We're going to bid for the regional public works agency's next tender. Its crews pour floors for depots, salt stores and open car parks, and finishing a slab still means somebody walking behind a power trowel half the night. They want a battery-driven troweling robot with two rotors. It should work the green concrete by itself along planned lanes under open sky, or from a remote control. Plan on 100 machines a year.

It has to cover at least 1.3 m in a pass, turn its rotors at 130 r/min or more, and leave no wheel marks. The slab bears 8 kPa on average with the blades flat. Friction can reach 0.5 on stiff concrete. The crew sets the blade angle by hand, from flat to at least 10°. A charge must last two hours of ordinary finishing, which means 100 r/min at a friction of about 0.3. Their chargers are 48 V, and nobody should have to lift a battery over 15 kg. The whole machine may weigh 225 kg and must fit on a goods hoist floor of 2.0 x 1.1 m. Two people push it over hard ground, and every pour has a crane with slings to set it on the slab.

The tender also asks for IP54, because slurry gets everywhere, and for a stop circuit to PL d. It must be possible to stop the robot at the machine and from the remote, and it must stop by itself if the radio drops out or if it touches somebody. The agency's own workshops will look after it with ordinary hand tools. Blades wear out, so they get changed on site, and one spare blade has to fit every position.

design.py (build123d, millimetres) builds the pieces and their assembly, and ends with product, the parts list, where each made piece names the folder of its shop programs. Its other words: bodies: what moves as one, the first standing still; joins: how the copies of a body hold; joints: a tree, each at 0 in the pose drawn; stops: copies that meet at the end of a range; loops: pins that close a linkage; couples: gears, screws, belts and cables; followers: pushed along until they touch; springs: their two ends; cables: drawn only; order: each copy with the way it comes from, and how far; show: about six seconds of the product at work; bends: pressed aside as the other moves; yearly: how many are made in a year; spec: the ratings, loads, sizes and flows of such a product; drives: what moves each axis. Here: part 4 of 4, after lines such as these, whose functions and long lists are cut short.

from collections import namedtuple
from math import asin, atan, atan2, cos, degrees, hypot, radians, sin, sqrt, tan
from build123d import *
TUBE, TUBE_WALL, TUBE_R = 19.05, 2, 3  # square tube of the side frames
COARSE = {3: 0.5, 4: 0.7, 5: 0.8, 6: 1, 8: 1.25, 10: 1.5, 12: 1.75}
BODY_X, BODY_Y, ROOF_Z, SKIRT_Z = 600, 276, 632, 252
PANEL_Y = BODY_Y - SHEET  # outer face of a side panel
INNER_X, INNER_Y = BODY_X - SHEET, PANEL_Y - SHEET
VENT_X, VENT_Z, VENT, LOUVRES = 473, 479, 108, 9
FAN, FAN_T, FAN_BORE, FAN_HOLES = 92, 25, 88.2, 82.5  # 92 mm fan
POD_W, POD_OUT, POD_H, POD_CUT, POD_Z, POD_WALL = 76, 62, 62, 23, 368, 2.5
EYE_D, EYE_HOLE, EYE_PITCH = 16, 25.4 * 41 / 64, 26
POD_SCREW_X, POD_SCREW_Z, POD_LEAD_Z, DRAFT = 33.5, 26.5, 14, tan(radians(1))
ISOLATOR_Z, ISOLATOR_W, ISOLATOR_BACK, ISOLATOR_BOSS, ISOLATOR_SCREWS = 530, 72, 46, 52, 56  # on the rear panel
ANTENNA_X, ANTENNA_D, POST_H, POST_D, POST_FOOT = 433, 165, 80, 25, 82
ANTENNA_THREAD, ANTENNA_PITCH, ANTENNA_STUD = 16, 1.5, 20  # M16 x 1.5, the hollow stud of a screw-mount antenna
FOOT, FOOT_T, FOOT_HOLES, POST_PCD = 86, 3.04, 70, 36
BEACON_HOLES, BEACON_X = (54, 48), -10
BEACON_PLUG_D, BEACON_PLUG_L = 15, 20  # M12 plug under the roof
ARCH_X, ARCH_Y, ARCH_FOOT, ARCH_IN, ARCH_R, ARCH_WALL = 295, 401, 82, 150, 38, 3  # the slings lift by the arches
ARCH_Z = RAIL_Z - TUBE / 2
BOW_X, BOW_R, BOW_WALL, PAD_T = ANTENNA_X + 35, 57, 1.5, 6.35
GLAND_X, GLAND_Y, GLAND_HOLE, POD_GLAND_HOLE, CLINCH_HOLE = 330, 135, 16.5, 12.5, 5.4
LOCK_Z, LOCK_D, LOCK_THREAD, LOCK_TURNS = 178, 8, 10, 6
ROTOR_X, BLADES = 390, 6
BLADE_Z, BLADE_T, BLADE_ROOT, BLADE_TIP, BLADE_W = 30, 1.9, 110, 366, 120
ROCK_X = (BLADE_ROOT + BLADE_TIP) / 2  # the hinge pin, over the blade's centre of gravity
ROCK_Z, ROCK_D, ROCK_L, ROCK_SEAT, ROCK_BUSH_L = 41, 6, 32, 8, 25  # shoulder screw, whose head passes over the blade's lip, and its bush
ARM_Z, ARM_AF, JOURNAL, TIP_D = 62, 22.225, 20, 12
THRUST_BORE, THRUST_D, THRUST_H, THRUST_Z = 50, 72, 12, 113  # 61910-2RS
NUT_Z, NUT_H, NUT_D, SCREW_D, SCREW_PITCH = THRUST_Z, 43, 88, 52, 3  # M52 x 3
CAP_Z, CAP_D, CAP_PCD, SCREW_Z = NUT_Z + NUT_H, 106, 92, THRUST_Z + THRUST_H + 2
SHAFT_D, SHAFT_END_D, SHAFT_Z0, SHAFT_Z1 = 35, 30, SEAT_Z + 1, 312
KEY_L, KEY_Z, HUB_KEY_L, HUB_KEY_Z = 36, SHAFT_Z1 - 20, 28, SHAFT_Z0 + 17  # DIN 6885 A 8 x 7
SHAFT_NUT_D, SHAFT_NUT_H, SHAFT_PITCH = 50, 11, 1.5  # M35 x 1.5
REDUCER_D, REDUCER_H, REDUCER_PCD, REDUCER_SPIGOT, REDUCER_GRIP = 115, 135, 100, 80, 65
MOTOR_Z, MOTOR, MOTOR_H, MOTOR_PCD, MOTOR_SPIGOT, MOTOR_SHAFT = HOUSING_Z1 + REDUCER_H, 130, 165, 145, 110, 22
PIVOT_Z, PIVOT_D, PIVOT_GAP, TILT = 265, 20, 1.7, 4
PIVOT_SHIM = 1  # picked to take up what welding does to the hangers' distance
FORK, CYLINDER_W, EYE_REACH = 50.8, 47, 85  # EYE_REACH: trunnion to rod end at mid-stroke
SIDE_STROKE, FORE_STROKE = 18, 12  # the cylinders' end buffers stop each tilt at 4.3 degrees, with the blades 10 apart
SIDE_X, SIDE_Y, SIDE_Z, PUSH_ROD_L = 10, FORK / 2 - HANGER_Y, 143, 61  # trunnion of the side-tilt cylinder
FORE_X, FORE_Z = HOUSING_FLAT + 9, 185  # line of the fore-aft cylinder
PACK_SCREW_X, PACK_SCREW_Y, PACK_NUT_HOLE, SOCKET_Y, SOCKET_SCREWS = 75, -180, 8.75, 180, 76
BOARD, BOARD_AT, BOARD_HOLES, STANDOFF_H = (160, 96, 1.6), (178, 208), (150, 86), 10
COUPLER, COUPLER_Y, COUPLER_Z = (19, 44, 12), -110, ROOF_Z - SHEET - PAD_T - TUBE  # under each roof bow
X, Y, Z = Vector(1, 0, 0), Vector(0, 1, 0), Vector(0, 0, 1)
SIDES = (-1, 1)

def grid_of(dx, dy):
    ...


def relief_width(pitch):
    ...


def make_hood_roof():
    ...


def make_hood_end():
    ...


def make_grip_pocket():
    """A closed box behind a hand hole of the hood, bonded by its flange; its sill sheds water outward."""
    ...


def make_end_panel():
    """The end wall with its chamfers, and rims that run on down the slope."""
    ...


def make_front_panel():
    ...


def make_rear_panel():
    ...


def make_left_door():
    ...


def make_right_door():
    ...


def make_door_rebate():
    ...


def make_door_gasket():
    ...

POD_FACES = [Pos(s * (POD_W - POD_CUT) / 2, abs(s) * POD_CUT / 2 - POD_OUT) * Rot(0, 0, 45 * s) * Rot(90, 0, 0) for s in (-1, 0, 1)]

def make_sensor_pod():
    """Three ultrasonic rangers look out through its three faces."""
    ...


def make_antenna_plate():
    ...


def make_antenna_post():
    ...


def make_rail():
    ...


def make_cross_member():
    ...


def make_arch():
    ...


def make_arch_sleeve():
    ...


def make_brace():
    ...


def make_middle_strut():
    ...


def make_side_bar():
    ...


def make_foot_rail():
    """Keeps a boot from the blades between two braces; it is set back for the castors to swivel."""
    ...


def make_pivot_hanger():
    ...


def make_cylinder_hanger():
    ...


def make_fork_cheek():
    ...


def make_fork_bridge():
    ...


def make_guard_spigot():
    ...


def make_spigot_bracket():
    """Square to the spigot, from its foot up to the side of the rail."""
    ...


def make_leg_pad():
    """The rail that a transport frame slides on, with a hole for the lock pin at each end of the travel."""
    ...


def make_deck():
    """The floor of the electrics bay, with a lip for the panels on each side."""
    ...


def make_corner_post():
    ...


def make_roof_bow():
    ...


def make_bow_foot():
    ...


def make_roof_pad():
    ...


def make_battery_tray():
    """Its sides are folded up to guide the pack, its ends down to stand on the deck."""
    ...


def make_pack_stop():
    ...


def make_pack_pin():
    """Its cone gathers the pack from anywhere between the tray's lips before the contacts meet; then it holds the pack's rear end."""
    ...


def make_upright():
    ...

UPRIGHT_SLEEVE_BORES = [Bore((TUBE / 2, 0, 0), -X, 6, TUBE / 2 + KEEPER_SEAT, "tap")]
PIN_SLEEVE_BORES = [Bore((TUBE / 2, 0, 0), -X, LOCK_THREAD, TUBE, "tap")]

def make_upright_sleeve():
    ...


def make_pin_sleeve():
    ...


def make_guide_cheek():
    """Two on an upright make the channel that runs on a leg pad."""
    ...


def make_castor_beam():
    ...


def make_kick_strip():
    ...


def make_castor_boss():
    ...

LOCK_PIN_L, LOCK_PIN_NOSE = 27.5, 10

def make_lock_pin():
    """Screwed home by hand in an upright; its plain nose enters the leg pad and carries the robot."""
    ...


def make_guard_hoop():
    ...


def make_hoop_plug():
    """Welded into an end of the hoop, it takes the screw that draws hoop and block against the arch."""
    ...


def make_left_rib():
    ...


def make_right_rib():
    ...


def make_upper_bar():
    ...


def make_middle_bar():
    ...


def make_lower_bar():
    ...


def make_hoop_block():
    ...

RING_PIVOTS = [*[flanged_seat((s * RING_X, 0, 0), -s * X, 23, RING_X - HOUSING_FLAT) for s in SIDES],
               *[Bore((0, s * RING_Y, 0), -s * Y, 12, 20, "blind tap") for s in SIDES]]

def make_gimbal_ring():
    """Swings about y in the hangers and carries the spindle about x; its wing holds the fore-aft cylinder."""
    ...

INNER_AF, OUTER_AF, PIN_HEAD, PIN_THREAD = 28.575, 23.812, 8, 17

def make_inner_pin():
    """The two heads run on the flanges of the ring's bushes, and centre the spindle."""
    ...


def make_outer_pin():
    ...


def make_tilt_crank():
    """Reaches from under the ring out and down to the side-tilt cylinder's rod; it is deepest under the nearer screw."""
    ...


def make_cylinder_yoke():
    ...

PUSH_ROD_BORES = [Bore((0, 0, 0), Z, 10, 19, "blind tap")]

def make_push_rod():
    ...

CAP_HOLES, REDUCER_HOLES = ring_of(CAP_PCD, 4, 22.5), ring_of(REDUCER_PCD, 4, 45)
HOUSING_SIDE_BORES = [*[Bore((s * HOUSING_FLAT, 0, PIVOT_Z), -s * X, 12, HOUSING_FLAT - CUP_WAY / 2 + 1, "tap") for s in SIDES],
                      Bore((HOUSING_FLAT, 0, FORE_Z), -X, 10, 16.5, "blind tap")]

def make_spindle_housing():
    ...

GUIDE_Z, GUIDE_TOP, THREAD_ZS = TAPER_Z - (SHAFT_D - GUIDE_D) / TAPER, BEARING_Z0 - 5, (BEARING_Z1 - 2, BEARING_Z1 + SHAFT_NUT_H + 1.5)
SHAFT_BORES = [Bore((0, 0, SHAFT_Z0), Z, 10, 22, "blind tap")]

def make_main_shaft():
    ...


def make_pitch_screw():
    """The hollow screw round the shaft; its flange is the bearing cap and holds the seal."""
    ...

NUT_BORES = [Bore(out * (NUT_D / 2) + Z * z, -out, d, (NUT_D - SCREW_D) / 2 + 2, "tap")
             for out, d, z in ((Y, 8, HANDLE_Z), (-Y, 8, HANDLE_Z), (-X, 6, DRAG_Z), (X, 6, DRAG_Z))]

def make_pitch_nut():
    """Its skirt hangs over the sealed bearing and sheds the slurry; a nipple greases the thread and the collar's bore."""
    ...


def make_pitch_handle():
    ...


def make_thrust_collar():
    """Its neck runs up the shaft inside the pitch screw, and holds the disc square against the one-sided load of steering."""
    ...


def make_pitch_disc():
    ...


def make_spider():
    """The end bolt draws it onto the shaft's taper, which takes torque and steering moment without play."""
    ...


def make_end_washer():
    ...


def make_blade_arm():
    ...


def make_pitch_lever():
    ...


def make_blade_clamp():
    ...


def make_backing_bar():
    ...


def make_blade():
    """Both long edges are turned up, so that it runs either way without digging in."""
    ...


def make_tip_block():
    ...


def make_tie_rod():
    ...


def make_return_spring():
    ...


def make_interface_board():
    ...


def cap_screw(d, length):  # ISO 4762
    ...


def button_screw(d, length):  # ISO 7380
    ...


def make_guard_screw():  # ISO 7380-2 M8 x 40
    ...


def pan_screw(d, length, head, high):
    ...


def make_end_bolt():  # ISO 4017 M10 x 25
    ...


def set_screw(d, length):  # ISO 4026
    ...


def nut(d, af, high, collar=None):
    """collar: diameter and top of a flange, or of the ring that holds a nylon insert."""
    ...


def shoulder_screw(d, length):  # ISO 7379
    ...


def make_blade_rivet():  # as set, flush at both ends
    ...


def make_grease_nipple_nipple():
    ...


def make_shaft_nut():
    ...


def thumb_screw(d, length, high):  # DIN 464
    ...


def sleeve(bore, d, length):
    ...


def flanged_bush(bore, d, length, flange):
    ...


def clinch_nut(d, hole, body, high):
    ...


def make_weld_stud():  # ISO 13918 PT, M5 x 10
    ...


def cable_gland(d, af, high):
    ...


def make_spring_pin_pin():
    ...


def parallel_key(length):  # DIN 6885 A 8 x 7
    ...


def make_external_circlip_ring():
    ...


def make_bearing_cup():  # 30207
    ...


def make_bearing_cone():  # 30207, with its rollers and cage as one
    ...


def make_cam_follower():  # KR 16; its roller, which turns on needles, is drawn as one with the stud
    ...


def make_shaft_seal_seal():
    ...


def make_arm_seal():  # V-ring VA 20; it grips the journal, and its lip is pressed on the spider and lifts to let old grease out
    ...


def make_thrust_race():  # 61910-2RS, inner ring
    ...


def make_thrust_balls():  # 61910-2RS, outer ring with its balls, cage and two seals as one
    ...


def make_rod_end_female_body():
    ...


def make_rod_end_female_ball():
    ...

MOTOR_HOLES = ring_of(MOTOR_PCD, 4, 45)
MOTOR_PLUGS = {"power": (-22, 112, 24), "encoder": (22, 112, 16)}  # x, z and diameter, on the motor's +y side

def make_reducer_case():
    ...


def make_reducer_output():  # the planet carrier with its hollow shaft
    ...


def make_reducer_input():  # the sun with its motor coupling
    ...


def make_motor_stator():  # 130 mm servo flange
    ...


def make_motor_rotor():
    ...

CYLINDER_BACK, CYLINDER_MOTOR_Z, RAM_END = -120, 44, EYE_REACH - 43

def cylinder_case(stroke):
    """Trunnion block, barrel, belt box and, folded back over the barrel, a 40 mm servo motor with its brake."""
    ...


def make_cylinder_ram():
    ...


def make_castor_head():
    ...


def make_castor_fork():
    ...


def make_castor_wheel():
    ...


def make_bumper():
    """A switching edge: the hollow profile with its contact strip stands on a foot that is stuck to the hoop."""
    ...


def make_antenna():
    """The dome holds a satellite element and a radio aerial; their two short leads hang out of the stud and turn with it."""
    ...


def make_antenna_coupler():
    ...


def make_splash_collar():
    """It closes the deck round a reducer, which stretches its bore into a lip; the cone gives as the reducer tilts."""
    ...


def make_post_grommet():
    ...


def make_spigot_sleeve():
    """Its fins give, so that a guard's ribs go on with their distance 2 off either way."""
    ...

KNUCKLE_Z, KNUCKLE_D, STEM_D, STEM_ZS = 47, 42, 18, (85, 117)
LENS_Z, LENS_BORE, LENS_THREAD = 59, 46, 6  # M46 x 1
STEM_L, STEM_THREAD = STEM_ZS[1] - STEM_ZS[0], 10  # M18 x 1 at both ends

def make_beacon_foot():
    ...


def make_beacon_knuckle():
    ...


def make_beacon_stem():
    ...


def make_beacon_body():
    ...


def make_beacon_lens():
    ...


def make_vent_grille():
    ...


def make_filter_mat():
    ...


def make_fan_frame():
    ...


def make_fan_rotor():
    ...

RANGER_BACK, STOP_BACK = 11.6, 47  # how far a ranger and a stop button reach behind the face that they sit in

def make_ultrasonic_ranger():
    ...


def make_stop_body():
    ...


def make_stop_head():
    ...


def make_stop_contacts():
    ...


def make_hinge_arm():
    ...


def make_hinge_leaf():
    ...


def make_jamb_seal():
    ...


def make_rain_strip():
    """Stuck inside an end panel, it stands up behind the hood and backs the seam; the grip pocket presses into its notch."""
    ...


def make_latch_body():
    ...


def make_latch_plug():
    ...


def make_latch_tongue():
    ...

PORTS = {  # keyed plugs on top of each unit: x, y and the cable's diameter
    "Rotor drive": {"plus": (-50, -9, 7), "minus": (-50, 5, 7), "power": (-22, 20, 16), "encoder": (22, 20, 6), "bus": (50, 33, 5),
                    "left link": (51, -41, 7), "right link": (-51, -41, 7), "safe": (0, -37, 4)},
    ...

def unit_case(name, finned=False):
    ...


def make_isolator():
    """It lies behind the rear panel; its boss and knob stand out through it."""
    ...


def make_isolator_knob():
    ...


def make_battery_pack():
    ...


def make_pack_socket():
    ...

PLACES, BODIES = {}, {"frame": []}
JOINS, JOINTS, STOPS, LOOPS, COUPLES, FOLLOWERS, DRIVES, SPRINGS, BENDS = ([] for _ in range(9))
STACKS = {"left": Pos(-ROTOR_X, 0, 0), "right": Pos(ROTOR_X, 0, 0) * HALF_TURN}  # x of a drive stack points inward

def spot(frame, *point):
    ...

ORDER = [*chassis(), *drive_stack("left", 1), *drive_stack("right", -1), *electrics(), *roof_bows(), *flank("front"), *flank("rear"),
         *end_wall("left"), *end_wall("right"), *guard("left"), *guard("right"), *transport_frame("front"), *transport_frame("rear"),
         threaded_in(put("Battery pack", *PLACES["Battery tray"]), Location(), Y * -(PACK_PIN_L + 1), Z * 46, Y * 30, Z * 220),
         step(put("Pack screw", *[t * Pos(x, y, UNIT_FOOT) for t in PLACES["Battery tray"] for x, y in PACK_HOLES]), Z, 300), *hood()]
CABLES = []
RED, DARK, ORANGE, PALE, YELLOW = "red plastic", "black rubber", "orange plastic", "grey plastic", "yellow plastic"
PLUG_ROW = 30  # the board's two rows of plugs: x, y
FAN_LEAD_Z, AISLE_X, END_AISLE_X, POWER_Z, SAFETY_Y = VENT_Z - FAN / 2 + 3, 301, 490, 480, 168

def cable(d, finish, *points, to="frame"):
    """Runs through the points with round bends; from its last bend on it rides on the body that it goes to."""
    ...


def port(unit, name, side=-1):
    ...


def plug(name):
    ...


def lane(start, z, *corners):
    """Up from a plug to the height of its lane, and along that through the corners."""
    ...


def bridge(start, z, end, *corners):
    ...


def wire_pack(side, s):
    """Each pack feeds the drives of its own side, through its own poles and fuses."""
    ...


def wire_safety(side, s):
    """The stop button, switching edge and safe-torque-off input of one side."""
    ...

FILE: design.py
def wire_antenna(side, s):
    """Two coaxial leads go down the post to the coupler, and on from there to the two receivers."""
    z, ends = COUPLER_Z - COUPLER[2] / 2, [COUPLER_Y + k * COUPLER[1] / 2 for k in SIDES]
    for k, unit in zip(SIDES, ("Radio receiver", "Satellite receiver")):
        x, receiver, across, low = s * BOW_X + 4 * k, port(unit, side), -152 + 6 * s + 3 * k, 571 + 6 * k - 3 * s * k
        cable(3, DARK, *lane(Vector(s * ANTENNA_X + 2.2 * k, 0, ROOF_Z + FOOT_T + POST_H), z, (x, -45), (x, ends[1])))
        cable(3, DARK, *lane(receiver, low, (receiver.X, across)), (x, across, z), (x, ends[0], z))


def wire_side(side, s):
    """What is laid alike on the left and on the right."""
    front_row, rear_row = (BOARD_AT[1] + k * PLUG_ROW for k in SIDES)
    wire_pack(side, s)
    wire_safety(side, s)
    wire_antenna(side, s)
    for name, (x, z, _) in MOTOR_PLUGS.items():
        start, end = port("Rotor drive", name, s), Vector(s * ROTOR_X + x, MOTOR / 2 + 26, MOTOR_Z + z)
        cable(PORTS["Rotor drive"][name][2], ORANGE if name == "power" else PALE, *lane(start, end.Z + 10), end + Y * 30, end, to=f"{side} spindle")
    link = port("Tilt drive", "link", s)
    cable(7, PALE, *bridge(port("Rotor drive", f"{side} link", s), 430, link, (s * AISLE_X, link.Y)))
    loops = {"side": [(ROTOR_X - GLAND_X, -GLAND_Y, 262), (200, SIDE_Y, 250), (200, SIDE_Y, SIDE_Z + 10), (SIDE_X - CYLINDER_BACK + 12, SIDE_Y, SIDE_Z + 10)],
             "fore": [(ROTOR_X - GLAND_X, GLAND_Y, 284), (FORE_X - 6, 248, 280), (FORE_X, 248, FORE_Z + 10), (FORE_X, EYE_REACH - CYLINDER_BACK + 12, FORE_Z + 10)]}
    for axis, loop in loops.items():
        below = [spot(STACKS[side], *p) for p in loop]
        x, y, _ = below[0]
        start = port("Tilt drive", "rear" if y > 0 else "front", s)
        above = lane(start, 444, (s * AISLE_X, start.Y), (s * AISLE_X, y - 50), (x, y)) if y > 0 else lane(start, 416, (x, y))
        cable(8, DARK, *above, *below, to=f"{side} {axis} cylinder")
    cable(5, PALE, *bridge(plug(f"{side} drive"), 435 - 7 * s, port("Rotor drive", "bus", s)))

    lead_z, ranger_y, fan_y = POD_Z + POD_LEAD_Z, PANEL_Y + POD_OUT - RANGER_BACK, INNER_Y - FAN_T
    cable(5, PALE, *lane(plug(f"{side} rear pod"), 442 - 7 * s, (s * VENT_X, rear_row)), (s * VENT_X, rear_row, lead_z), (s * VENT_X, ranger_y, lead_z))
    cable(5, PALE, *lane(plug(f"{side} front pod"), 424, (s * END_AISLE_X, front_row), (s * END_AISLE_X, -110)), (s * END_AISLE_X, -170, lead_z),
          (s * END_AISLE_X, -220, lead_z), (s * VENT_X, -250, lead_z), (s * VENT_X, -ranger_y, lead_z))
    cable(3, DARK, *lane(plug(f"{side} rear fan"), 448 - 7 * s, (s * 370, rear_row), (s * 400, fan_y + 10), (s * (VENT_X - FAN / 2), fan_y + 10)))
    cable(3, DARK, *lane(plug(f"{side} front fan"), FAN_LEAD_Z, (s * END_AISLE_X, front_row), (s * END_AISLE_X, -fan_y)))


def wire_middle():
    front_row = BOARD_AT[1] - PLUG_ROW
    cable(3, DARK, *bridge(port("Converter", "minus"), 398, port("Return bar", "logic")))
    start, end = port("Safety controller", "coil"), port("Contactor", "coil")
    cable(4, YELLOW, *bridge(start, 470, end, (start.X, end.Y)))
    start, end = port("Safety controller", "radio"), port("Radio receiver", "stop")
    cable(5, YELLOW, *bridge(start, 464, end, (start.X, SAFETY_Y), (end.X, SAFETY_Y)))
    start = port("Safety controller", "board")
    cable(5, PALE, *bridge(start, 464, plug("safety"), (start.X, front_row)))
    cable(5, PALE, *bridge(plug("supply"), 435, port("Converter", "out")))
    for name, unit, z in (("computer", "Computer", 442), ("satellite", "Satellite receiver", 442), ("radio", "Radio receiver", 449)):
        cable(5, PALE, *bridge(plug(name), z, port(unit, "bus"), (port(unit, "bus").X, front_row)))
    cable(4, DARK, *bridge(plug("beacon"), ROOF_Z - 42, Z * (ROOF_Z - BEACON_PLUG_L)))
    for pod in PLACES["Sensor pod"]:  # the middle ranger passes the bus on to its neighbours
        for s, face in zip(SIDES, POD_FACES[::2]):
            end = (face * Pos(0, -EYE_PITCH / 2, -RANGER_BACK)).position
            turn = Vector(s * 3, end.Y + abs(end.X) - 3, end.Z)
            cable(1.6, PALE, *[spot(pod, *p) for p in ((turn.X, RANGER_BACK - POD_OUT, end.Z), turn, end)])


wire_side("left", -1)
wire_side("right", 1)
wire_middle()


def copies(piece, shape):
    return [place * shape for place in PLACES[piece]]


if __name__ == "__main__":
    assembly = Compound(children=[
        *copies("Rail", make_rail()),  # Rail
        *copies("Cross member", make_cross_member()),  # Cross member
        *copies("Arch", make_arch()),  # Arch
        *copies("Brace", make_brace()),  # Brace
        *copies("Middle strut", make_middle_strut()),  # Middle strut
        *copies("Side bar", make_side_bar()),  # Side bar
        *copies("Foot rail", make_foot_rail()),  # Foot rail
        *copies("Leg pad", make_leg_pad()),  # Leg pad
        *copies("Arch sleeve", make_arch_sleeve()),  # Arch sleeve
        *copies("Spigot bracket", make_spigot_bracket()),  # Spigot bracket
        *copies("Guard spigot", make_guard_spigot()),  # Guard spigot
        *copies("Spigot sleeve", make_spigot_sleeve()),  # Spigot sleeve
        *copies("Pivot hanger", make_pivot_hanger()),  # Pivot hanger
        *copies("Cylinder hanger", make_cylinder_hanger()),  # Cylinder hanger
        *copies("Fork bridge", make_fork_bridge()),  # Fork bridge
        *copies("Fork cheek", make_fork_cheek()),  # Fork cheek
        *copies("Deck", make_deck()),  # Deck
        *copies("Battery tray", make_battery_tray()),  # Battery tray
        *copies("Pack stop", make_pack_stop()),  # Pack stop
        *copies("Pack pin", make_pack_pin()),  # Pack pin
        *copies("Pack nut", clinch_nut(6, PACK_NUT_HOLE, 11, 4)),  # Pack nut
        *copies("Corner post", make_corner_post()),  # Corner post
        *copies("Clinch nut", clinch_nut(4, CLINCH_HOLE, 7.9, 2)),  # Clinch nut
        *copies("Board standoff", sleeve(3, 4.2, STANDOFF_H)),  # Board standoff
        *copies("Cable gland", cable_gland(16, 19, 25)),  # Cable gland
        *copies("Gland nut", nut(16, 22, 5)),  # Gland nut
        *copies("Edge gland", cable_gland(12, 15, 22)),  # Edge gland
        *copies("Edge gland nut", nut(12, 17, 5)),  # Edge gland nut
        *copies("Gimbal ring", make_gimbal_ring()),  # Gimbal ring
        *copies("Tilt crank", make_tilt_crank()),  # Tilt crank
        *copies("Cylinder yoke", make_cylinder_yoke()),  # Cylinder yoke
        *copies("Ring screw", cap_screw(8, 45)),  # Ring screw
        *copies("Hanger bush", flanged_bush(PIVOT_D, 23, 11.5, 30)),  # Hanger bush
        *copies("Outer pin", make_outer_pin()),  # Outer pin
        *copies("Pivot shim", sleeve(PIVOT_D + 0.1, 28, PIVOT_SHIM)),  # Pivot shim
        *copies("Ring bush", flanged_bush(PIVOT_D, 23, 21.5, 30)),  # Ring bush
        *copies("Inner pin", make_inner_pin()),  # Inner pin
        *copies("Spindle housing", make_spindle_housing()),  # Spindle housing
        *copies("Pitch screw", make_pitch_screw()),  # Pitch screw
        *copies("Main shaft", make_main_shaft()),  # Main shaft
        *copies("Bearing cup", make_bearing_cup()),  # Bearing cup
        *copies("Bearing cone", make_bearing_cone()),  # Bearing cone
        *copies("Shaft key", parallel_key(KEY_L)),  # Shaft key
        *copies("Hub key", parallel_key(HUB_KEY_L)),  # Hub key
        *copies("Shaft nut", make_shaft_nut()),  # Shaft nut
        *copies("Shaft seal", make_shaft_seal_seal()),  # Shaft seal
        *copies("Cap screw", cap_screw(6, 20)),  # Cap screw
        *copies("Reducer case", make_reducer_case()),  # Reducer case
        *copies("Reducer input", make_reducer_input()),  # Reducer input
        *copies("Reducer output", make_reducer_output()),  # Reducer output
        *copies("Motor stator", make_motor_stator()),  # Motor stator
        *copies("Motor rotor", make_motor_rotor()),  # Motor rotor
        *copies("Reducer screw", cap_screw(8, 80)),  # Reducer screw
        *copies("Motor screw", cap_screw(8, 25)),  # Motor screw
        *copies("Splash collar", make_splash_collar()),  # Splash collar
        *copies("Pitch nut", make_pitch_nut()),  # Pitch nut
        *copies("Pitch handle", make_pitch_handle()),  # Pitch handle
        *copies("Drag screw", thumb_screw(6, 20, 15)),  # Drag screw
        *copies("Grease nipple", make_grease_nipple_nipple()),  # Grease nipple
        *copies("Thrust race", make_thrust_race()),  # Thrust race
        *copies("Thrust balls", make_thrust_balls()),  # Thrust balls
        *copies("Thrust collar", make_thrust_collar()),  # Thrust collar
        *copies("Pitch disc", make_pitch_disc()),  # Pitch disc
        *copies("Disc screw", cap_screw(5, 12)),  # Disc screw
        *copies("End washer", make_end_washer()),  # End washer
        *copies("End bolt", make_end_bolt()),  # End bolt
        *copies("Cylinder case", cylinder_case(SIDE_STROKE)),  # Cylinder case
        *copies("Cylinder ram", make_cylinder_ram()),  # Cylinder ram
        *copies("Short cylinder case", cylinder_case(FORE_STROKE)),  # Short cylinder case
        *copies("Short cylinder ram", make_cylinder_ram()),  # Short cylinder ram
        *copies("Push rod", make_push_rod()),  # Push rod
        *copies("Rod end", make_rod_end_female_body()),  # Rod end
        *copies("Rod end ball", make_rod_end_female_ball()),  # Rod end ball
        *copies("Trunnion bush", flanged_bush(10, 12, 12, 18)),  # Trunnion bush
        *copies("Trunnion screw", shoulder_screw(10, 16)),  # Trunnion screw
        *copies("Rod end washer", sleeve(10.5, 20, 2)),  # Rod end washer
        *copies("Rod end screw", cap_screw(10, 30)),  # Rod end screw
        *copies("Spider", make_spider()),  # Spider
        *copies("Arm bush", sleeve(JOURNAL, 23, 15)),  # Arm bush
        *copies("Drive pin", make_spring_pin_pin()),  # Drive pin
        *copies("Return spring", make_return_spring()),  # Return spring
        *copies("Retaining screw", cap_screw(6, 10)),  # Retaining screw
        *copies("Tie rod", make_tie_rod()),  # Tie rod
        *copies("Tie screw", button_screw(6, 16)),  # Tie screw
        *copies("Blade arm", make_blade_arm()),  # Blade arm
        *copies("Arm seal", make_arm_seal()),  # Arm seal
        *copies("Pitch lever", make_pitch_lever()),  # Pitch lever
        *copies("Lever screw", set_screw(4, 8)),  # Lever screw
        *copies("Cam follower", make_cam_follower()),  # Cam follower
        *copies("Roller nut", nut(6, 10, 5.2)),  # Roller nut
        *copies("Blade clamp", make_blade_clamp()),  # Blade clamp
        *copies("Clamp screw", button_screw(6, 12)),  # Clamp screw
        *copies("Rocker bolt", shoulder_screw(ROCK_D, ROCK_L)),  # Rocker bolt
        *copies("Rocker nut", nut(5, 8, 4.7, (7.2, 6.2))),  # Rocker nut
        *copies("Rocker bush", sleeve(ROCK_D, ROCK_SEAT, ROCK_BUSH_L)),  # Rocker bush
        *copies("Tip circlip", make_external_circlip_ring()),  # Tip circlip
        *copies("Backing bar", make_backing_bar()),  # Backing bar
        *copies("Blade", make_blade()),  # Blade
        *copies("Blade rivet", make_blade_rivet()),  # Blade rivet
        *copies("Tip block", make_tip_block()),  # Tip block
        *copies("Tip bush", sleeve(TIP_D, 14, 15)),  # Tip bush
        *copies("Rotor drive", unit_case("Rotor drive", finned=True)),  # Rotor drive
        *copies("Tilt drive", unit_case("Tilt drive", finned=True)),  # Tilt drive
        *copies("Computer", unit_case("Computer", finned=True)),  # Computer
        *copies("Satellite receiver", unit_case("Satellite receiver")),  # Satellite receiver
        *copies("Radio receiver", unit_case("Radio receiver")),  # Radio receiver
        *copies("Converter", unit_case("Converter")),  # Converter
        *copies("Contactor", unit_case("Contactor")),  # Contactor
        *copies("Main fuse", unit_case("Main fuse")),  # Main fuse
        *copies("Safety controller", unit_case("Safety controller")),  # Safety controller
        *copies("Isolator", make_isolator()),  # Isolator
        *copies("Return bar", unit_case("Return bar")),  # Return bar
        *copies("Pack socket", make_pack_socket()),  # Pack socket
        *copies("Unit screw", cap_screw(4, 8)),  # Unit screw
        *copies("Interface board", make_interface_board()),  # Interface board
        *copies("Board screw", pan_screw(3, 6, 5.6, 2.4)),  # Board screw
        *copies("Isolator knob", make_isolator_knob()),  # Isolator knob
        *copies("Isolator screw", button_screw(4, 10)),  # Isolator screw
        *copies("Roof bow", make_roof_bow()),  # Roof bow
        *copies("Bow foot", make_bow_foot()),  # Bow foot
        *copies("Roof pad", make_roof_pad()),  # Roof pad
        *copies("Front panel", make_front_panel()),  # Front panel
        *copies("Weld stud", make_weld_stud()),  # Weld stud
        *copies("Panel nut", nut(5, 8, 5, (11.8, 1))),  # Panel nut
        *copies("Left door", make_left_door()),  # Left door
        *copies("Door rebate", make_door_rebate()),  # Door rebate
        *copies("Door gasket", make_door_gasket()),  # Door gasket
        *copies("Jamb seal", make_jamb_seal()),  # Jamb seal
        *copies("Hinge arm", make_hinge_arm()),  # Hinge arm
        *copies("Hinge leaf", make_hinge_leaf()),  # Hinge leaf
        *copies("Latch body", make_latch_body()),  # Latch body
        *copies("Latch plug", make_latch_plug()),  # Latch plug
        *copies("Latch nut", nut(19, 22, 2.5)),  # Latch nut
        *copies("Latch tongue", make_latch_tongue()),  # Latch tongue
        *copies("Vent grille", make_vent_grille()),  # Vent grille
        *copies("Filter mat", make_filter_mat()),  # Filter mat
        *copies("Fan frame", make_fan_frame()),  # Fan frame
        *copies("Fan rotor", make_fan_rotor()),  # Fan rotor
        *copies("Fan screw", cap_screw(4, 35)),  # Fan screw
        *copies("Sensor pod", make_sensor_pod()),  # Sensor pod
        *copies("Ultrasonic ranger", make_ultrasonic_ranger()),  # Ultrasonic ranger
        *copies("Pod screw", pan_screw(4.2, 13, 8, 3.5)),  # Pod screw
        *copies("Pod gland", cable_gland(12, 15, 22)),  # Pod gland
        *copies("Pod gland nut", nut(12, 17, 5)),  # Pod gland nut
        *copies("Right door", make_right_door()),  # Right door
        *copies("Rear panel", make_rear_panel()),  # Rear panel
        *copies("End panel", make_end_panel()),  # End panel
        *copies("Stop body", make_stop_body()),  # Stop body
        *copies("Stop head", make_stop_head()),  # Stop head
        *copies("Stop nut", sleeve(22, 29, 6)),  # Stop nut
        *copies("Stop contacts", make_stop_contacts()),  # Stop contacts
        *copies("Rain strip", make_rain_strip()),  # Rain strip
        *copies("Guard hoop", make_guard_hoop()),  # Guard hoop
        *copies("Left rib", make_left_rib()),  # Left rib
        *copies("Right rib", make_right_rib()),  # Right rib
        *copies("Upper bar", make_upper_bar()),  # Upper bar
        *copies("Middle bar", make_middle_bar()),  # Middle bar
        *copies("Lower bar", make_lower_bar()),  # Lower bar
        *copies("Hoop plug", make_hoop_plug()),  # Hoop plug
        *copies("Bumper", make_bumper()),  # Bumper
        *copies("Hoop block", make_hoop_block()),  # Hoop block
        *copies("Guard screw", make_guard_screw()),  # Guard screw
        *copies("Castor beam", make_castor_beam()),  # Castor beam
        *copies("Upright", make_upright()),  # Upright
        *copies("Kick strip", make_kick_strip()),  # Kick strip
        *copies("Castor boss", make_castor_boss()),  # Castor boss
        *copies("Lock pin", make_lock_pin()),  # Lock pin
        *copies("Upright screw", button_screw(6, 25)),  # Upright screw
        *copies("Upright sleeve", make_upright_sleeve()),  # Upright sleeve
        *copies("Pin sleeve", make_pin_sleeve()),  # Pin sleeve
        *copies("Guide cheek", make_guide_cheek()),  # Guide cheek
        *copies("Castor head", make_castor_head()),  # Castor head
        *copies("Castor fork", make_castor_fork()),  # Castor fork
        *copies("Castor wheel", make_castor_wheel()),  # Castor wheel
        *copies("Battery pack", make_battery_pack()),  # Battery pack
        *copies("Pack screw", thumb_screw(6, 10, 15)),  # Pack screw
        *copies("Hood roof", make_hood_roof()),  # Hood roof
        *copies("Hood end", make_hood_end()),  # Hood end
        *copies("Antenna plate", make_antenna_plate()),  # Antenna plate
        *copies("Antenna post", make_antenna_post()),  # Antenna post
        *copies("Post grommet", make_post_grommet()),  # Post grommet
        *copies("Post screw", cap_screw(4, 8)),  # Post screw
        *copies("Hood screw", button_screw(4, 10)),  # Hood screw
        *copies("Antenna", make_antenna()),  # Antenna
        *copies("Antenna coupler", make_antenna_coupler()),  # Antenna coupler
        *copies("Beacon foot", make_beacon_foot()),  # Beacon foot
        *copies("Beacon knuckle", make_beacon_knuckle()),  # Beacon knuckle
        *copies("Beacon stem", make_beacon_stem()),  # Beacon stem
        *copies("Beacon body", make_beacon_body()),  # Beacon body
        *copies("Beacon lens", make_beacon_lens()),  # Beacon lens
        *copies("Beacon screw", button_screw(4, 12)),  # Beacon screw
        *copies("Grip pocket", make_grip_pocket()),  # Grip pocket
    ])

MAGENTA, GREY, BLACK = "#f010b4 paint", "#464648 paint", "#1b1b1c paint"
S235, S355, DC01, C45, ALU, BRONZE = "mild steel S235", "structural steel S355", "steel DC01", "steel C45", "aluminium 6061-T6", "phosphor bronze"


def made(material, finish, *names, **more):
    return {name: {"folder": name.lower().replace(" ", "_"), "material": material, "finish": finish, **more} for name in names}


def sold(what, material, finish, grams, *threads, **more):
    return {"bought": what, "material": material, "finish": finish, "grams": grams, **({"threads": list(threads)} if threads else {}), **more}


def thread(male, d, start, end, pitch=None):
    ends = [[0, 0, p] if isinstance(p, (int, float)) else list(p) for p in (start, end)]
    return {"male": male, "d": d, "pitch": pitch or COARSE[d], "from": ends[0], "to": ends[1]}


def tapped(bores):
    return [thread(False, b.d, Vector(b.at), Vector(b.at) + b.along * b.depth) for b in bores if "tap" in b.kind]


SERVO = "brushless servo motor 48 V 2 kW, 3000 r/min, 6.4 N m, 130 flange, with 17 bit encoder"
GEARBOX = "planetary reducer 115, two stages, 20:1, 210 N m, keyed hollow output 30"
SERVO_CYLINDER = "servo cylinder actuator 48 V 100 W, 1250 N, stroke {} between end buffers, ball screw, brake, absolute encoder, trunnion mount"
TRUNNION_THREADS = [thread(False, 8, (0, s * CYLINDER_W / 2, 0), (0, s * (CYLINDER_W / 2 - 15.5), 0)) for s in SIDES]
RAM_THREAD = thread(True, 10, (RAM_END, 0, 0), (RAM_END + 16, 0, 0))
TAPER_ROLLER, THRUST = "taper roller bearing 30207, 35 x 72 x 18.25", "sealed deep groove ball bearing 61910-2RS, 50 x 72 x 12, 14.6 kN"
ROD_END, CASTOR = "female rod end M10, right-hand, bore 10, 14 kN", "swivel castor 75 x 32, offset 24, polyurethane, stem M12 x 15, 100 kg"
BEACON = "LED signal beacon 50 mm, red, 24 V 2 W, on a folding foot with a friction brake and an M12 plug"
AXIAL_FAN = "axial fan 92 x 92 x 25, 24 V 3 W, 87 m3/h, closed corners"
E_STOP = "emergency stop button 22 mm, 40 mm head, yellow collar, twist release, 2 NC"
HINGE, LATCH = "concealed weld-on cabinet hinge, 120 degrees", "keyed cabinet cam latch, escutcheon 86 x 30"
ISOLATOR = "two-pole battery isolator switch 48 V 2 x 100 A, panel mount, IP66, lockable, quarter turn with detents"
LINED = "mild steel strip with sintered bronze and PTFE lining"

product = {
    "name": "Twin-rotor concrete troweling robot",
    "yearly": 100,
    "pieces": {
        **made(DC01, MAGENTA, "Hood roof", "Hood end", "End panel", "Antenna plate"),
        **made(DC01, GREY, "Front panel", "Rear panel", "Left door", "Right door", "Door rebate"),
        **made(DC01, BLACK, "Deck", "Corner post", "Battery tray"),
        **made(S355, BLACK, "Blade clamp", "Spigot bracket", "Foot rail", "Guide cheek", "Arch"),
        **made(S235, BLACK, "Rail", "Cross member", "Brace", "Middle strut", "Side bar", "Pivot hanger", "Cylinder hanger", "Fork cheek", "Fork bridge",
               "Guard spigot", "Roof bow", "Bow foot", "Roof pad", "Upright", "Castor beam", "Kick strip", "Castor boss", "Tilt crank", "Tie rod",
               "Arch sleeve", "Leg pad", "Pack stop"),
        **made(S235, BLACK, "Upright sleeve", threads=tapped(UPRIGHT_SLEEVE_BORES)),
        **made(S235, BLACK, "Pin sleeve", threads=tapped(PIN_SLEEVE_BORES)),
        **made(S235, MAGENTA, "Guard hoop", "Left rib", "Right rib", "Hoop plug"),
        **made(S355, MAGENTA, "Upper bar", "Middle bar", "Lower bar"),
        **made(ALU, "#38383a paint", "Backing bar"),
        **made("wear steel 450 HB", "#38383a paint", "Blade"),
        **made("wear steel 450 HB", "blackened steel", "Pitch disc", "End washer"),
        **made(C45, "blackened steel", "Blade arm"),
        **made(S355, "blackened steel", "Pitch lever"),
        **made("ductile iron", BLACK, "Spider"),
        **made("alloy steel 42CrMo4", "nickel", "Main shaft",
               threads=[thread(True, SHAFT_D, THREAD_ZS[0] + relief_width(SHAFT_PITCH), THREAD_ZS[1], SHAFT_PITCH), *tapped(SHAFT_BORES)]),
        **made(C45, "blackened steel", "Pitch screw", threads=[thread(True, SCREW_D, SCREW_Z, CAP_Z - 6, SCREW_PITCH)]),
        **made(C45, "zinc steel", "Inner pin", "Outer pin", threads=[thread(True, 12, relief_width(COARSE[12]), PIN_THREAD)]),
        **made(C45, "zinc steel", "Pitch handle", threads=[thread(True, 8, relief_width(COARSE[8]), 13)]),
        **made(C45, "blackened steel", "Lock pin", threads=[thread(True, LOCK_THREAD, relief_width(COARSE[LOCK_THREAD]), LOCK_PIN_L - LOCK_PIN_NOSE)]),
        **made(C45, "zinc steel", "Pack pin"),
        **made("stainless steel 303", "stainless steel", "Push rod", threads=[thread(True, 10, PUSH_ROD_L + 3, PUSH_ROD_L + 16), *tapped(PUSH_ROD_BORES)]),
        **made(BRONZE, "bronze", "Pitch nut", threads=[thread(False, SCREW_D, THRUST_H + 1, NUT_H, SCREW_PITCH), *tapped(NUT_BORES)]),
        **made(BRONZE, "bronze", "Thrust collar"),
        **made(ALU, BLACK, "Cylinder yoke", "Tip block", "Hoop block", "Antenna post"),
        **made(ALU, BLACK, "Gimbal ring", threads=tapped(RING_PIVOTS)),
        **made(ALU, BLACK, "Spindle housing", threads=tapped(HOUSING_SIDE_BORES)),
        **made("ASA", "#464648 plastic", "Sensor pod"),
        **made("PA12", "#1b1b1c plastic", "Grip pocket"),
        **made("foam", "black foam", "Door gasket"),
        **made("stainless steel 304", "stainless steel", "Return spring"),
        **made("FR4", "green plastic", "Interface board"),

        "Motor stator": sold(SERVO, "aluminium", "black paint", 5000),
        "Motor rotor": sold(SERVO, "steel", "bright steel", 2200),
        "Reducer case": sold(GEARBOX, "steel", "dark grey paint", 4600, *[thread(False, 8, (x, y, 0), (x, y, 18)) for x, y in REDUCER_HOLES],
                             *[thread(False, 8, (x, y, REDUCER_H), (x, y, REDUCER_H - 22)) for x, y in MOTOR_HOLES]),
        "Reducer input": sold(GEARBOX, "steel", "bright steel", 500),
        "Reducer output": sold(GEARBOX, "steel", "bright steel", 2400),
        "Cylinder case": sold(SERVO_CYLINDER.format(SIDE_STROKE), "aluminium", "black paint", 1350, *TRUNNION_THREADS),
        "Cylinder ram": sold(SERVO_CYLINDER.format(SIDE_STROKE), "steel", "chrome", 240, RAM_THREAD),
        "Short cylinder case": sold(SERVO_CYLINDER.format(FORE_STROKE), "aluminium", "black paint", 1350, *TRUNNION_THREADS),
        "Short cylinder ram": sold(SERVO_CYLINDER.format(FORE_STROKE), "steel", "chrome", 240, RAM_THREAD),
        "Rod end": sold(ROD_END, "zinc steel", "zinc steel", 55, thread(False, 10, -43, -23)),
        "Rod end ball": sold(ROD_END, "bearing steel", "chrome", 17),
        "Bearing cup": sold(TAPER_ROLLER, "bearing steel 100Cr6", "ground steel", 106),
        "Bearing cone": sold(TAPER_ROLLER, "bearing steel 100Cr6", "ground steel", 214),
        "Thrust race": sold(THRUST, "bearing steel 100Cr6", "ground steel", 42),
        "Thrust balls": sold(THRUST, "bearing steel 100Cr6", "ground steel", 92),
        "Cam follower": sold("cam follower KR 16, sealed, stud M6", "bearing steel 100Cr6", "ground steel", 19, thread(True, 6, 0, -16)),
        "Shaft seal": sold("rotary shaft seal 35 x 52 x 7, type AS, nbr", "rubber", "black rubber", 18),
        "Shaft key": sold("parallel key DIN6885 A 8 x 7 x 36, steel C45", C45, "bright steel", 15),
        "Hub key": sold("parallel key DIN6885 A 8 x 7 x 28, steel C45", C45, "bright steel", 11.6),
        "Shaft nut": sold("self-locking slotted shaft nut M35 x 1.5, 50 x 11, with nylon insert", "steel", "zinc steel", 70,
                          thread(False, SHAFT_D, 0, SHAFT_NUT_H, SHAFT_PITCH)),
        "Arm seal": sold("V-ring VA 20, nbr", "rubber", "black rubber", 1),
        "Grease nipple": sold("grease nipple M6, DIN 71412 A, straight", "zinc steel", "zinc steel", 3.1, thread(True, 6, -5.5, 0)),
        "Blade rivet": sold("solid countersunk rivet 4 x 20, DIN 661, steel", "cold-heading steel C10C", "blackened steel", 2, set=True),
        "Drive pin": sold("slotted spring pin ISO 8752 8 x 50, heavy duty, 42.76 kN", "spring steel", "oiled spring steel", 11.2),
        "Pivot shim": sold("shim ring 20 x 28 x 1, steel, DIN 988", "steel strip, cold rolled", "steel", 2.4),
        "Hanger bush": sold("flanged composite bush 20 x 23 x 11.5, flange 30", LINED, "tin-plated steel", 12),
        "Ring bush": sold("flanged composite bush 20 x 23 x 21.5, flange 30", LINED, "tin-plated steel", 20),
        "Trunnion bush": sold("flanged composite bush 10 x 12 x 12, flange 18", LINED, "tin-plated steel", 4),
        "Arm bush": sold("wrapped composite bush 20 x 23 x 15, with grease pockets", "mild steel strip with sintered bronze and acetal lining", "tin-plated steel", 11),
        "Tip bush": sold("solid polymer plain bush 12 x 14 x 15, for wet and dirty running", "PA6-GF30", "dark grey plastic", 0.9),
        "Rocker bush": sold("solid polymer plain bush 6 x 8 x 25, for wet and dirty running", "PA6-GF30", "dark grey plastic", 0.8),
        "Tip circlip": sold("shaft circlip DIN 471 12 x 1, groove 11.5 x 1.1", "spring steel", "blackened spring steel", 0.5, flexible=True),
        "Trunnion screw": sold("shoulder screw 10 x 16, M8, ISO 7379, 12.9", "alloy steel 12.9", "blackened steel", 24, thread(True, 8, 0, -13)),
        "Rocker bolt": sold("shoulder screw 6 x 32, M5, 12.9", "alloy steel 12.9", "blackened steel", 11, thread(True, 5, 0, -9.5)),
        "Drag screw": sold("knurled thumb screw M6 x 20, with collar and nylon tip", "steel", "blackened steel", 28, thread(True, 6, 0, -20)),
        "Pack screw": sold("knurled thumb screw M6 x 10, with collar and locking patch, head 24 x 15", "steel", "zinc steel", 26, thread(True, 6, 0, -10)),
        "Guard screw": sold("flanged button head screw M8 x 40, ISO 7380-2, 10.9", "steel", "blackened steel", 18, thread(True, 8, 0, -40)),
        "Weld stud": sold("weld stud M5 x 10, ISO 13918 PT, steel 4.8, copper plated", S235, "copper plated steel", 1.4, thread(True, 5, 1, 10)),
        "Panel nut": sold("serrated flange nut M5, class 8, zinc plated, DIN 6923", "steel, class 8", "zinc steel", 2.1, thread(False, 5, 0, 5)),
        "Pod gland nut": sold("polyamide lock nut M12 x 1.5", "PA6", "black plastic", 1, thread(False, 12, 0, 5, 1.5)),
        "Edge gland nut": sold("polyamide lock nut M12 x 1.5", "PA6", "black plastic", 1, thread(False, 12, 0, 5, 1.5)),
        "Gland nut": sold("polyamide lock nut M16 x 1.5", "PA6", "black plastic", 2, thread(False, 16, 0, 5, 1.5)),
        "Castor head": sold(CASTOR, "steel", "#2c2c2e paint", 110, thread(True, 12, 0, 15)),
        "Castor fork": sold(CASTOR, "steel", "#2c2c2e paint", 170),
        "Castor wheel": sold(CASTOR, "polyurethane on PA6", "#303032 plastic", 130),
        "Bumper": sold("switching safety edge 18 x 15, EPDM, 8.2 kilohm, ISO 13856-2, on a self-adhesive foot, with an M8 plug", "rubber", "black rubber", 380),
        "Spigot sleeve": sold("finned EPDM sleeve 18 x 24 x 30", "rubber", "black rubber", 4),
        "Antenna": sold("GNSS and UHF radio combination antenna 165 mm, screw mount M16 x 1.5 with gasket, two 0.3 m leads with plugs", "ASA", "#3c3c3e plastic", 400,
                        thread(True, ANTENNA_THREAD, 0, -ANTENNA_STUD, ANTENNA_PITCH)),
        "Antenna coupler": sold("twin keyed coaxial coupler, on a self-adhesive foot", "PBT-GF30", "black plastic", 14),
        "Splash collar": sold("self-adhesive EPDM sealing collar for pipes of 100 to 120 mm", "rubber", "black rubber", 36),
        "Post grommet": sold("split push-in sleeve grommet for a 14.5 mm hole, bore 8, EPDM", "rubber", "black rubber", 0.8),
        "Jamb seal": sold("self-adhesive EPDM lip profile 14 x 2.5, by the metre", "rubber", "black rubber", 3),
        "Rain strip": sold("self-adhesive EPDM strip 25 x 1.5, by the metre", "rubber", "black rubber", 10),
        "Beacon foot": sold(BEACON, "PA6", "#303032 plastic", 75),
        "Beacon knuckle": sold(BEACON, "PA6", "#303032 plastic", 35, thread(False, STEM_D, (BEACON_X, 0, STEM_ZS[0]), (BEACON_X, 0, STEM_ZS[0] - STEM_THREAD), 1)),
        "Beacon stem": sold(BEACON, "aluminium", "aluminium", 10, thread(True, STEM_D, 0, -STEM_THREAD, 1), thread(True, STEM_D, STEM_L, STEM_L + STEM_THREAD, 1)),
        "Beacon body": sold(BEACON, "PC", "#303032 plastic", 70, thread(False, STEM_D, 0, STEM_THREAD, 1), thread(True, LENS_BORE, LENS_Z, LENS_Z + LENS_THREAD, 1)),
        "Beacon lens": sold(BEACON, "PC", "#8c0c14 plastic", 35, thread(False, LENS_BORE, LENS_Z, LENS_Z + LENS_THREAD, 1)),
        "Vent grille": sold("louvred filter grille 108 x 108 for a 92 mm fan, IP54, with M4 inserts", "ASA", "#505052 plastic", 60,
                            *[thread(False, 4, (x, 0, z), (x, -9.2, z)) for x, z in grid_of(FAN_HOLES, FAN_HOLES)]),
        "Filter mat": sold("air filter mat G3, 98 x 2, polyester fleece", "felt", "black felt", 1),
        "Fan frame": sold(AXIAL_FAN, "PBT-GF30", "black plastic", 50),
        "Fan rotor": sold(AXIAL_FAN, "PBT-GF30", "black plastic", 34),
        "Stop body": sold(E_STOP, "PA6", "#d8c060 plastic", 14, thread(True, 22, -13, -0.5, 1.5)),
        "Stop head": sold(E_STOP, "PA6", "red plastic", 14),
        "Stop nut": sold(E_STOP, "PA6", "grey plastic", 4, thread(False, 22, 0, 6, 1.5)),
        "Stop contacts": sold(E_STOP, "PA6", "grey plastic", 28),
        "Hinge arm": sold(HINGE, S235, GREY, 26),
        "Hinge leaf": sold(HINGE, S235, GREY, 12),
        "Latch body": sold(LATCH, "zinc", "#242426 paint", 80, thread(True, 19, -16, 0, 1)),
        "Latch plug": sold(LATCH, "zinc", "chrome", 18),
        "Latch nut": sold(LATCH, "steel", "zinc steel", 3, thread(False, 19, 0, 2.5, 1)),
        "Latch tongue": sold(LATCH, "steel", "zinc steel", 13),
        "Ultrasonic ranger": sold("ultrasonic range sensor module 5 V 0.1 W, addressed over RS-485, potted, sealed transducers", "aluminium", "#3e3e40 paint", 10),
        "Battery pack": sold("lithium battery pack 48 V 40 Ah in an aluminium case, with BMS protection, fuse and thermistor", "aluminium", "#24508c paint", 12500),
        "Pack socket": sold("blind-mate battery connector 48 V 120 A, contacts floating 1.5 mm each way", "PBT-GF30", "black plastic", 110),
        "Rotor drive": sold("servo drive 48 V, 50 A, 85 A peak, CANopen, two-channel safe torque off, link outlet with 15 A fuse", "aluminium", "aluminium", 950),
        "Tilt drive": sold("two-axis servo drive 48 V, 2 x 10 A peak, CANopen, brake outputs", "aluminium", "aluminium", 420),
        "Computer": sold("fanless industrial computer 24 V 25 W, CAN", "aluminium", "dark grey paint", 1000),
        "Satellite receiver": sold("dual-antenna RTK GNSS receiver with inertial sensor, 24 V 4 W", "aluminium", "blue paint", 380),
        "Radio receiver": sold("remote control and correction radio 24 V 3 W, two aerial sockets, two fail-safe stop contacts and a reset contact", "ABS", "grey plastic", 180),
        "Converter": sold("DC-DC converter 48 V to 24 V, 120 W, two inlets decoupled by diodes", "aluminium", "aluminium", 320),
        "Contactor": sold("two-pole DC contactor 48 V 2 x 100 A with precharge and mirror contact, coil 24 V 4 W", "PBT-GF30", "black plastic", 520),
        "Safety controller": sold("safety controller 24 V 3 W, PL d, with inputs for stop contacts, 8.2 kilohm edges and a monitored reset", "PC", "yellow plastic", 300),
        "Main fuse": sold("fuse holder 58 V, two circuits, each with a 63 A main fuse and a 5 A logic fuse", "PBT-GF30", "black plastic", 180),
        "Isolator": sold(ISOLATOR, "PBT-GF30", "black plastic", 280, *[thread(False, 4, (x, y, 0), (x, y, -10)) for x, y in grid_of(ISOLATOR_SCREWS, ISOLATOR_SCREWS)]),
        "Isolator knob": sold(ISOLATOR, "PBT-GF30", "red plastic", 25),
        "Return bar": sold("covered busbar 48 V 200 A", "PBT-GF30", "black plastic", 130),
        "Clinch nut": {"bought": "CLINCH M4"},
        "Pack nut": {"bought": "CLINCH M6"},
        "Board standoff": {"bought": "STANDOFF M3x10"},
        "Board screw": {"bought": "ISO7045 M3x6"},
        "Pod screw": {"bought": "TAPPING 4.2x13"},
        "Lever screw": {"bought": "ISO4026 M4x8"},
        "Rocker nut": {"bought": "ISO7040 M5", "finish": "blackened steel"},
        "End bolt": {"bought": "ISO4017 M10x25"},
        "Rod end washer": {"bought": "ISO7089 M10"},
        "Retaining screw": {"bought": "ISO4762 M6x10", "finish": "blackened steel"},
        "Rod end screw": {"bought": "ISO4762 M10x30"},
        "Ring screw": {"bought": "ISO4762 M8x45"},
        "Cap screw": {"bought": "ISO4762 M6x20"},
        "Reducer screw": {"bought": "ISO4762 M8x80"},
        "Motor screw": {"bought": "ISO4762 M8x25"},
        "Disc screw": {"bought": "ISO4762 M5x12"},
        "Unit screw": {"bought": "ISO4762 M4x8"},
        "Fan screw": {"bought": "ISO4762 M4x35"},
        "Post screw": {"bought": "ISO4762 M4x8"},
        "Clamp screw": {"bought": "ISO7380 M6x12", "finish": "blackened steel"},
        "Tie screw": {"bought": "ISO7380 M6x16", "finish": "blackened steel"},
        "Upright screw": {"bought": "ISO7380 M6x25", "finish": "blackened steel"},
        "Hood screw": {"bought": "ISO7380 M4x10", "finish": MAGENTA},
        "Isolator screw": {"bought": "ISO7380 M4x10", "finish": "blackened steel"},
        "Beacon screw": {"bought": "ISO7380 M4x12", "finish": "blackened steel"},
        "Cable gland": {"bought": "GLAND M16"},
        "Pod gland": {"bought": "GLAND M12"},
        "Edge gland": {"bought": "GLAND M12"},
        "Roller nut": {"bought": "ISO4032 M6", "finish": "blackened steel"},
    },
    "bodies": BODIES,
    # Screws, nuts and pivot pins on the gimbals, spindles, rotors and uprights are set with medium threadlocker, and sealant beds the
    # antenna posts and the panels and fills the deck's bend reliefs; neither is listed as a join
    "joins": JOINS,
    "joints": JOINTS,
    "stops": STOPS,
    "loops": LOOPS,
    "couples": COUPLES,
    "followers": FOLLOWERS,
    "springs": SPRINGS,
    "bends": BENDS,
    "drives": DRIVES,
    # 48 V rails, one a side and never joined: 40 Ah pack, one pole of the isolator, 63 A fuse, one pole of the contactor, rotor drive; 16 mm2.
    #   Each carries 49 A at full load, and 19 A in usual work (friction 0.3, 100 r/min), which its pack gives for 2.1 hours.
    #   Each rotor motor: its 50 A (85 A peak) drive, 4 x 10 mm2 for 90 C, 16 mm lead; its encoder: the same drive, 6 mm lead.
    #   Each tilt cylinder with its brake and encoder: one axis of a tilt drive (10 A peak, brake output), 8 mm hybrid lead through a gland;
    #   the tilt drive takes 48 V and CAN from the link socket of the rotor drive on its side, 7 mm lead.
    # 24 V rail: a 5 A fuse and a diode from each pack, 120 W converter, interface board; 2.5 A. From the board's plugs: computer, receivers,
    #   rotor drives and safety controller (24 V and CAN, 5 mm leads), four fans and the beacon (driver outputs, 3 and 4 mm leads).
    # 5 V rail: regulator on the board, 0.4 A; twelve rangers on one RS-485 bus, a lead to each pod, fired one at a time by their addresses.
    #   The pods' leads end in JST PH plugs and the 24 V leads in JST XH, so that neither fits the other's socket.
    # Antennas: from each, one coaxial lead to the satellite receiver and one to the radio (left: corrections, right: remote control).
    # Safety controller: its inputs are both stop buttons and the radio's stop contacts, which also open when the link is lost (two channels
    #   each), both switching edges, and the board's watchdog pulses. Any of them drops the contactor and both safe-torque-off channels of
    #   each drive. They stay off, also at power-up, until the contactor's mirror contact is shut and reset is pressed on the remote control.
    "cables": CABLES,
    "order": ORDER,  # each weldment is coated between its last weld and its first fitting, the doors with their hinge pins drawn
    "show": [
        {"move": {"left pitch nut": 660, "right pitch nut": 660}, "seconds": 1},
        {"move": {"left spin": 240, "right spin": 240}, "seconds": 0.8, "steady": True},
        {"move": {"left spin": 540, "right spin": 540, "left side tilt": 3, "right side tilt": 3}, "seconds": 1, "steady": True},
        {"move": {"left spin": 840, "right spin": 840, "left side tilt": -3, "right side tilt": -3}, "seconds": 1, "steady": True},
        {"move": {"left spin": 1140, "right spin": 1140, "left side tilt": 0, "right side tilt": 0, "left fore tilt": 3, "right fore tilt": 3}, "seconds": 1, "steady": True},
        {"move": {"left spin": 1440, "right spin": 1440, "left fore tilt": -3, "right fore tilt": -3}, "seconds": 1, "steady": True},
        {"move": {"left spin": 1620, "right spin": 1620, "left fore tilt": 0, "right fore tilt": 0}, "seconds": 0.7},
    ],
    "spec": {"grams": 202000, "size": [1685, None, None], "volts": 48, "ip": 54, "run_hours": 2,
             "loads": [{"on": "Blade-1", "newtons": 400, "way": [0, 0, 1], "at": [ROCK_X - ROTOR_X, 0, BLADE_Z]},
                       {"on": "Arch-1", "newtons": 1000, "way": [0, 0, 1], "at": [ARCH_X, ARCH_R - ARCH_Y, ARCH_Z - TUBE / 2]}]},
}
